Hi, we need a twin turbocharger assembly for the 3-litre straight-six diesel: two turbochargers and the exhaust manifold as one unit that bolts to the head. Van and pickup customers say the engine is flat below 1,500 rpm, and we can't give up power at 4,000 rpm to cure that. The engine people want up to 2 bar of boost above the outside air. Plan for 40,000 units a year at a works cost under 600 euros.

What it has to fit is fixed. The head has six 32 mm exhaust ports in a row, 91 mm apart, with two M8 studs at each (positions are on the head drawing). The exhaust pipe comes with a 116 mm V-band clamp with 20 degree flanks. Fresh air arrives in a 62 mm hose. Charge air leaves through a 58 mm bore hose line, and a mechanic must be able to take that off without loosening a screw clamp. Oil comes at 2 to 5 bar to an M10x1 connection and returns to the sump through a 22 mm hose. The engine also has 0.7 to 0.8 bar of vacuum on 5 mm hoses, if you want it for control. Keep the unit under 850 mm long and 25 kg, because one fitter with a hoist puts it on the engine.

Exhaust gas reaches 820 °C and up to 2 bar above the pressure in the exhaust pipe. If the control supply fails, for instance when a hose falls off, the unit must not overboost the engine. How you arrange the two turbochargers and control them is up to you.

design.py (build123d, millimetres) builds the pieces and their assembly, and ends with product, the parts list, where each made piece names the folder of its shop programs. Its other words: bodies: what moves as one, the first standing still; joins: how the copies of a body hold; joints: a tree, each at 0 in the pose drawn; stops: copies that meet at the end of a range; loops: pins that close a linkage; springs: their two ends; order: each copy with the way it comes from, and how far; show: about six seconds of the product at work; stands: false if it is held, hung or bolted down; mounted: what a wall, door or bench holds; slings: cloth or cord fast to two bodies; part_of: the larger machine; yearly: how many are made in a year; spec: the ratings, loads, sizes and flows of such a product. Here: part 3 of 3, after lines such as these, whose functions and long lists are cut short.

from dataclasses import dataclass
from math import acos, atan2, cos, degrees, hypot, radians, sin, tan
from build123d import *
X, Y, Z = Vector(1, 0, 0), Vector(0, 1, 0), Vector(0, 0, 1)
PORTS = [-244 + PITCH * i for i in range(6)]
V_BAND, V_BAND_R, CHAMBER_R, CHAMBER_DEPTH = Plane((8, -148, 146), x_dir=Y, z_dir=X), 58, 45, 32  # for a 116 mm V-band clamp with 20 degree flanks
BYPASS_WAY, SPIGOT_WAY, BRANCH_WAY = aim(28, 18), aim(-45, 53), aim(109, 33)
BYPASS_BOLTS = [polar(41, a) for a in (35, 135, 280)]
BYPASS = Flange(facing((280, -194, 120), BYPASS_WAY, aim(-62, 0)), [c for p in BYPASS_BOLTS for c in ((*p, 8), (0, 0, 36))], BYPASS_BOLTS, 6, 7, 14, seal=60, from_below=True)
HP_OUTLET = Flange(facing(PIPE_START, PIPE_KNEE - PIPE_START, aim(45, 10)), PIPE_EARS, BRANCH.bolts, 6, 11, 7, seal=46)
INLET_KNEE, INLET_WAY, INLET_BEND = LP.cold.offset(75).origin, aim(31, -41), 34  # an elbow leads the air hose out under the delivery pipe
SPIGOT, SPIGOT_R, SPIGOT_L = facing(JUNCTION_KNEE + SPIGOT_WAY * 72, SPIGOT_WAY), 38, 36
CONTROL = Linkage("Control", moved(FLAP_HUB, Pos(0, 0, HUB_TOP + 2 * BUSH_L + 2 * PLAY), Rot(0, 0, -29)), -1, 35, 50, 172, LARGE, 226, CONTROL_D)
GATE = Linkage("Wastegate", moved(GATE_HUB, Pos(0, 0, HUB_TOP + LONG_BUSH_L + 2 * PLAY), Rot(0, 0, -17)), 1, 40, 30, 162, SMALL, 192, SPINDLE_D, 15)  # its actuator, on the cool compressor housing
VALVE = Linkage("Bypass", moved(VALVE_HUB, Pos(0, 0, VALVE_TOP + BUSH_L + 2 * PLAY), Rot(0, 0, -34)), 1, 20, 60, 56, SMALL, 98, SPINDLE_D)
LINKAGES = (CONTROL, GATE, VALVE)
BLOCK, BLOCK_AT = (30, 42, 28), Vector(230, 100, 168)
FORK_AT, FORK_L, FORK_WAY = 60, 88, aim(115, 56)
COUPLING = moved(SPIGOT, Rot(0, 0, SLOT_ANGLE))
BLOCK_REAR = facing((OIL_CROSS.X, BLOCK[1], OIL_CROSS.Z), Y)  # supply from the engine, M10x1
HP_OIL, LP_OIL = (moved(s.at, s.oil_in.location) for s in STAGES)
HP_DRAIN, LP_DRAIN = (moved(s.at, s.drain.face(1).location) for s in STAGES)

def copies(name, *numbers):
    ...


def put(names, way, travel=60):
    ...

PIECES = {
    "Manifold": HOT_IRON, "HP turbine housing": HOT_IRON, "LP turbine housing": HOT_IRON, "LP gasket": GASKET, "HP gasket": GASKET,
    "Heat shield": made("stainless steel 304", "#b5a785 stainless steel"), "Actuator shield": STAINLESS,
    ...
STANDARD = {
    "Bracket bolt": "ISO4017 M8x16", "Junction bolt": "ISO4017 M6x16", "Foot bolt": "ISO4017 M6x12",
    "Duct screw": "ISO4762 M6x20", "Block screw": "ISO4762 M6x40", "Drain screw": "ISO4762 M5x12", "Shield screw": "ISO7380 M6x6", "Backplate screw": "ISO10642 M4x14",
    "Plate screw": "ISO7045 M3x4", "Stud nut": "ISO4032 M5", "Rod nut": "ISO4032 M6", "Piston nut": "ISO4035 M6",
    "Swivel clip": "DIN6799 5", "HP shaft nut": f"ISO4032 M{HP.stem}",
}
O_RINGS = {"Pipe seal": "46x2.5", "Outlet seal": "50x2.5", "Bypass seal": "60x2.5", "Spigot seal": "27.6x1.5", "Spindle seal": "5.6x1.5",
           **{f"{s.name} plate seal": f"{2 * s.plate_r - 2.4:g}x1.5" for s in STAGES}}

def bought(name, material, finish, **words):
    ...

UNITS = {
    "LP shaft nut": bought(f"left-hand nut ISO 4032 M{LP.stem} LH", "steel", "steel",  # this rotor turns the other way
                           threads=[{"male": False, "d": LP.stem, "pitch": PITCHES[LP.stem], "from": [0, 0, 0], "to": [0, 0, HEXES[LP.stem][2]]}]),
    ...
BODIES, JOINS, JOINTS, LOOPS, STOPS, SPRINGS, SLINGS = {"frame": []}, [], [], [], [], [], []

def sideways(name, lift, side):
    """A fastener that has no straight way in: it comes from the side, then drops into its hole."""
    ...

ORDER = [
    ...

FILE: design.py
    put("Bypass seal-1", BYPASS_WAY), put("@junction", BYPASS_WAY, 120),
    *[sideways(f"Junction bolt-{i + 1}", -BYPASS_WAY * 16.3, BYPASS.at.from_local_coords(p) - BYPASS.at.origin) for i, p in enumerate(BYPASS_BOLTS)],

    put("Pipe seal-2", HP_OUTLET.at.z_dir), put("Pipe seal-3", BRANCH_WAY), put("Delivery pipe-1", HP_OUTLET.at.z_dir + BRANCH_WAY, 100),
    put(copies("Duct screw", 5, 6), HP_OUTLET.at.z_dir, 24), put("Hose clip-1", BRANCH_WAY, 20), put(copies("Duct screw", 7, 8), BRANCH_WAY, 24),
    put("@coupling", SPIGOT_WAY, 80), put("Wire clip-1", COUPLING.y_dir, 100),
    put("Copper washer-5", -Z), put("@oil block", Y, 120), put("Block screw-1", X), put("Copper washer-6", -Z, 30), put("Banjo bolt-3", -Z, 30),
    put("Copper washer-1", Z), put("Copper washer-3", LP_OIL.z_dir), put("@feed", Z, 100), put("Copper washer-2", Z), put("Copper washer-4", LP_OIL.z_dir),
    put("Banjo bolt-1", Z), put("Banjo bolt-2", LP_OIL.z_dir),
]

JOINS += [
    *[[name, "LP turbine housing-1", "press"] for name in ("Control bush-1", "Control bush-2", "Long bush-1")], ["Bush-1", "Junction housing-1", "press"],
    *[[f"{k.name} arm-1", f"{k.name} spindle-1", "weld"] for k in (CONTROL, GATE)], ["Bypass plate-1", "Bypass spindle-1", "weld"],  # by laser, with the valves shut
    ["Control flap-1", "Flap washer-1", "stake"], ["Wastegate flap-1", "Flap washer-2", "stake"],
    ["Drain tube-1", "Drain flange-1", "braze"], *[[f"Banjo eye-{n}", "Feed tube-1", "solder"] for n in (1, 2)],
    *[[end, "Oil hose-1", "crimp"] for end in ("Hose union-1", "Hose stem-1")], ["Hose sleeve-1", "Charge hose-1", "crimp"], ["Wire clip-1", "Hose sleeve-1", "snap"],
    ["Charge hose-1", "Junction housing-1", "press"], ["Drain hose-1", "Drain tube-1", "press"], ["Drain hose-1", "Drain fork-1", "press"], ["Sump hose-1", "Drain fork-1", "press"],
    *[[f"{size} clamp-{n}", f"{hose} hose-1", "clamp"] for size, hose in (("Small", "Drain"), ("Large", "Sump")) for n in (1, 2)],
]
STOPS += [{"joint": CONTROL.name, "at": CONTROL.swing, "between": ["Control flap-1", "Manifold-1"]},
          {"joint": GATE.name, "at": GATE.swing, "between": ["Wastegate flap-1", "LP turbine housing-1"]},
          {"joint": VALVE.name, "at": VALVE.swing, "between": ["Bypass plate-1", "Junction housing-1"]}]

BOOST = 2.2  # bar over the outside air

product = {
    "name": "Two-stage turbocharger with exhaust manifold", "yearly": 40000, "part_of": "in-line six diesel engine", "stands": False, "mounted": ["Manifold-1"],
    "pieces": {**{name: {"folder": name.lower().replace(" ", "_"), **words} for name, words in PIECES.items()},
               **{name: {"bought": size} for name, size in STANDARD.items()},
               **{name: bought(f"ORING {size}", "rubber FKM", "black rubber") for name, size in O_RINGS.items()}, **UNITS},
    "bodies": BODIES, "joins": JOINS, "joints": JOINTS, "loops": LOOPS, "stops": STOPS, "springs": SPRINGS, "slings": SLINGS, "order": ORDER,
    "spec": {"size": [730, None, None], "grams": 22000, "mates": [["Oil block-1", "M10x1"]],
             "loads": [{"in": name, "bar": BOOST} for name in ("HP compressor housing-1", "Delivery pipe-1", "Junction housing-1")],
             "flows": [{"of": "air", "bar": BOOST, "in": INLET_KNEE + INLET_WAY * 24, "out": SPIGOT.offset(20).origin, "open": {"Bypass": 0}},
                       {"of": "exhaust gas", "bar": 3, "in": [PORTS[0], 0, 3], "out": V_BAND.offset(4).origin, "open": {"Control": 0}},
                       {"of": "oil", "bar": 5, "in": BLOCK_AT + BLOCK_REAR.offset(-3).origin, "out": LP_DRAIN.offset(FORK_L + 20).origin}]},
    "show": [{"move": {**{k.name: k.swing for k in LINKAGES}, "HP rotor": 360, "LP rotor": 120}, "seconds": 1.5},  # vacuum shuts all three: two stages
             {"move": {"HP rotor": 1440, "LP rotor": 480}, "seconds": 1.5, "steady": True},
             {"move": {"Control": 0, "Bypass": 0, "HP rotor": 1800, "LP rotor": 1200}, "seconds": 1.5},  # the large stage takes over
             {"move": {"Wastegate": 0, "HP rotor": 1980, "LP rotor": 2280}, "seconds": 1.5}],
}
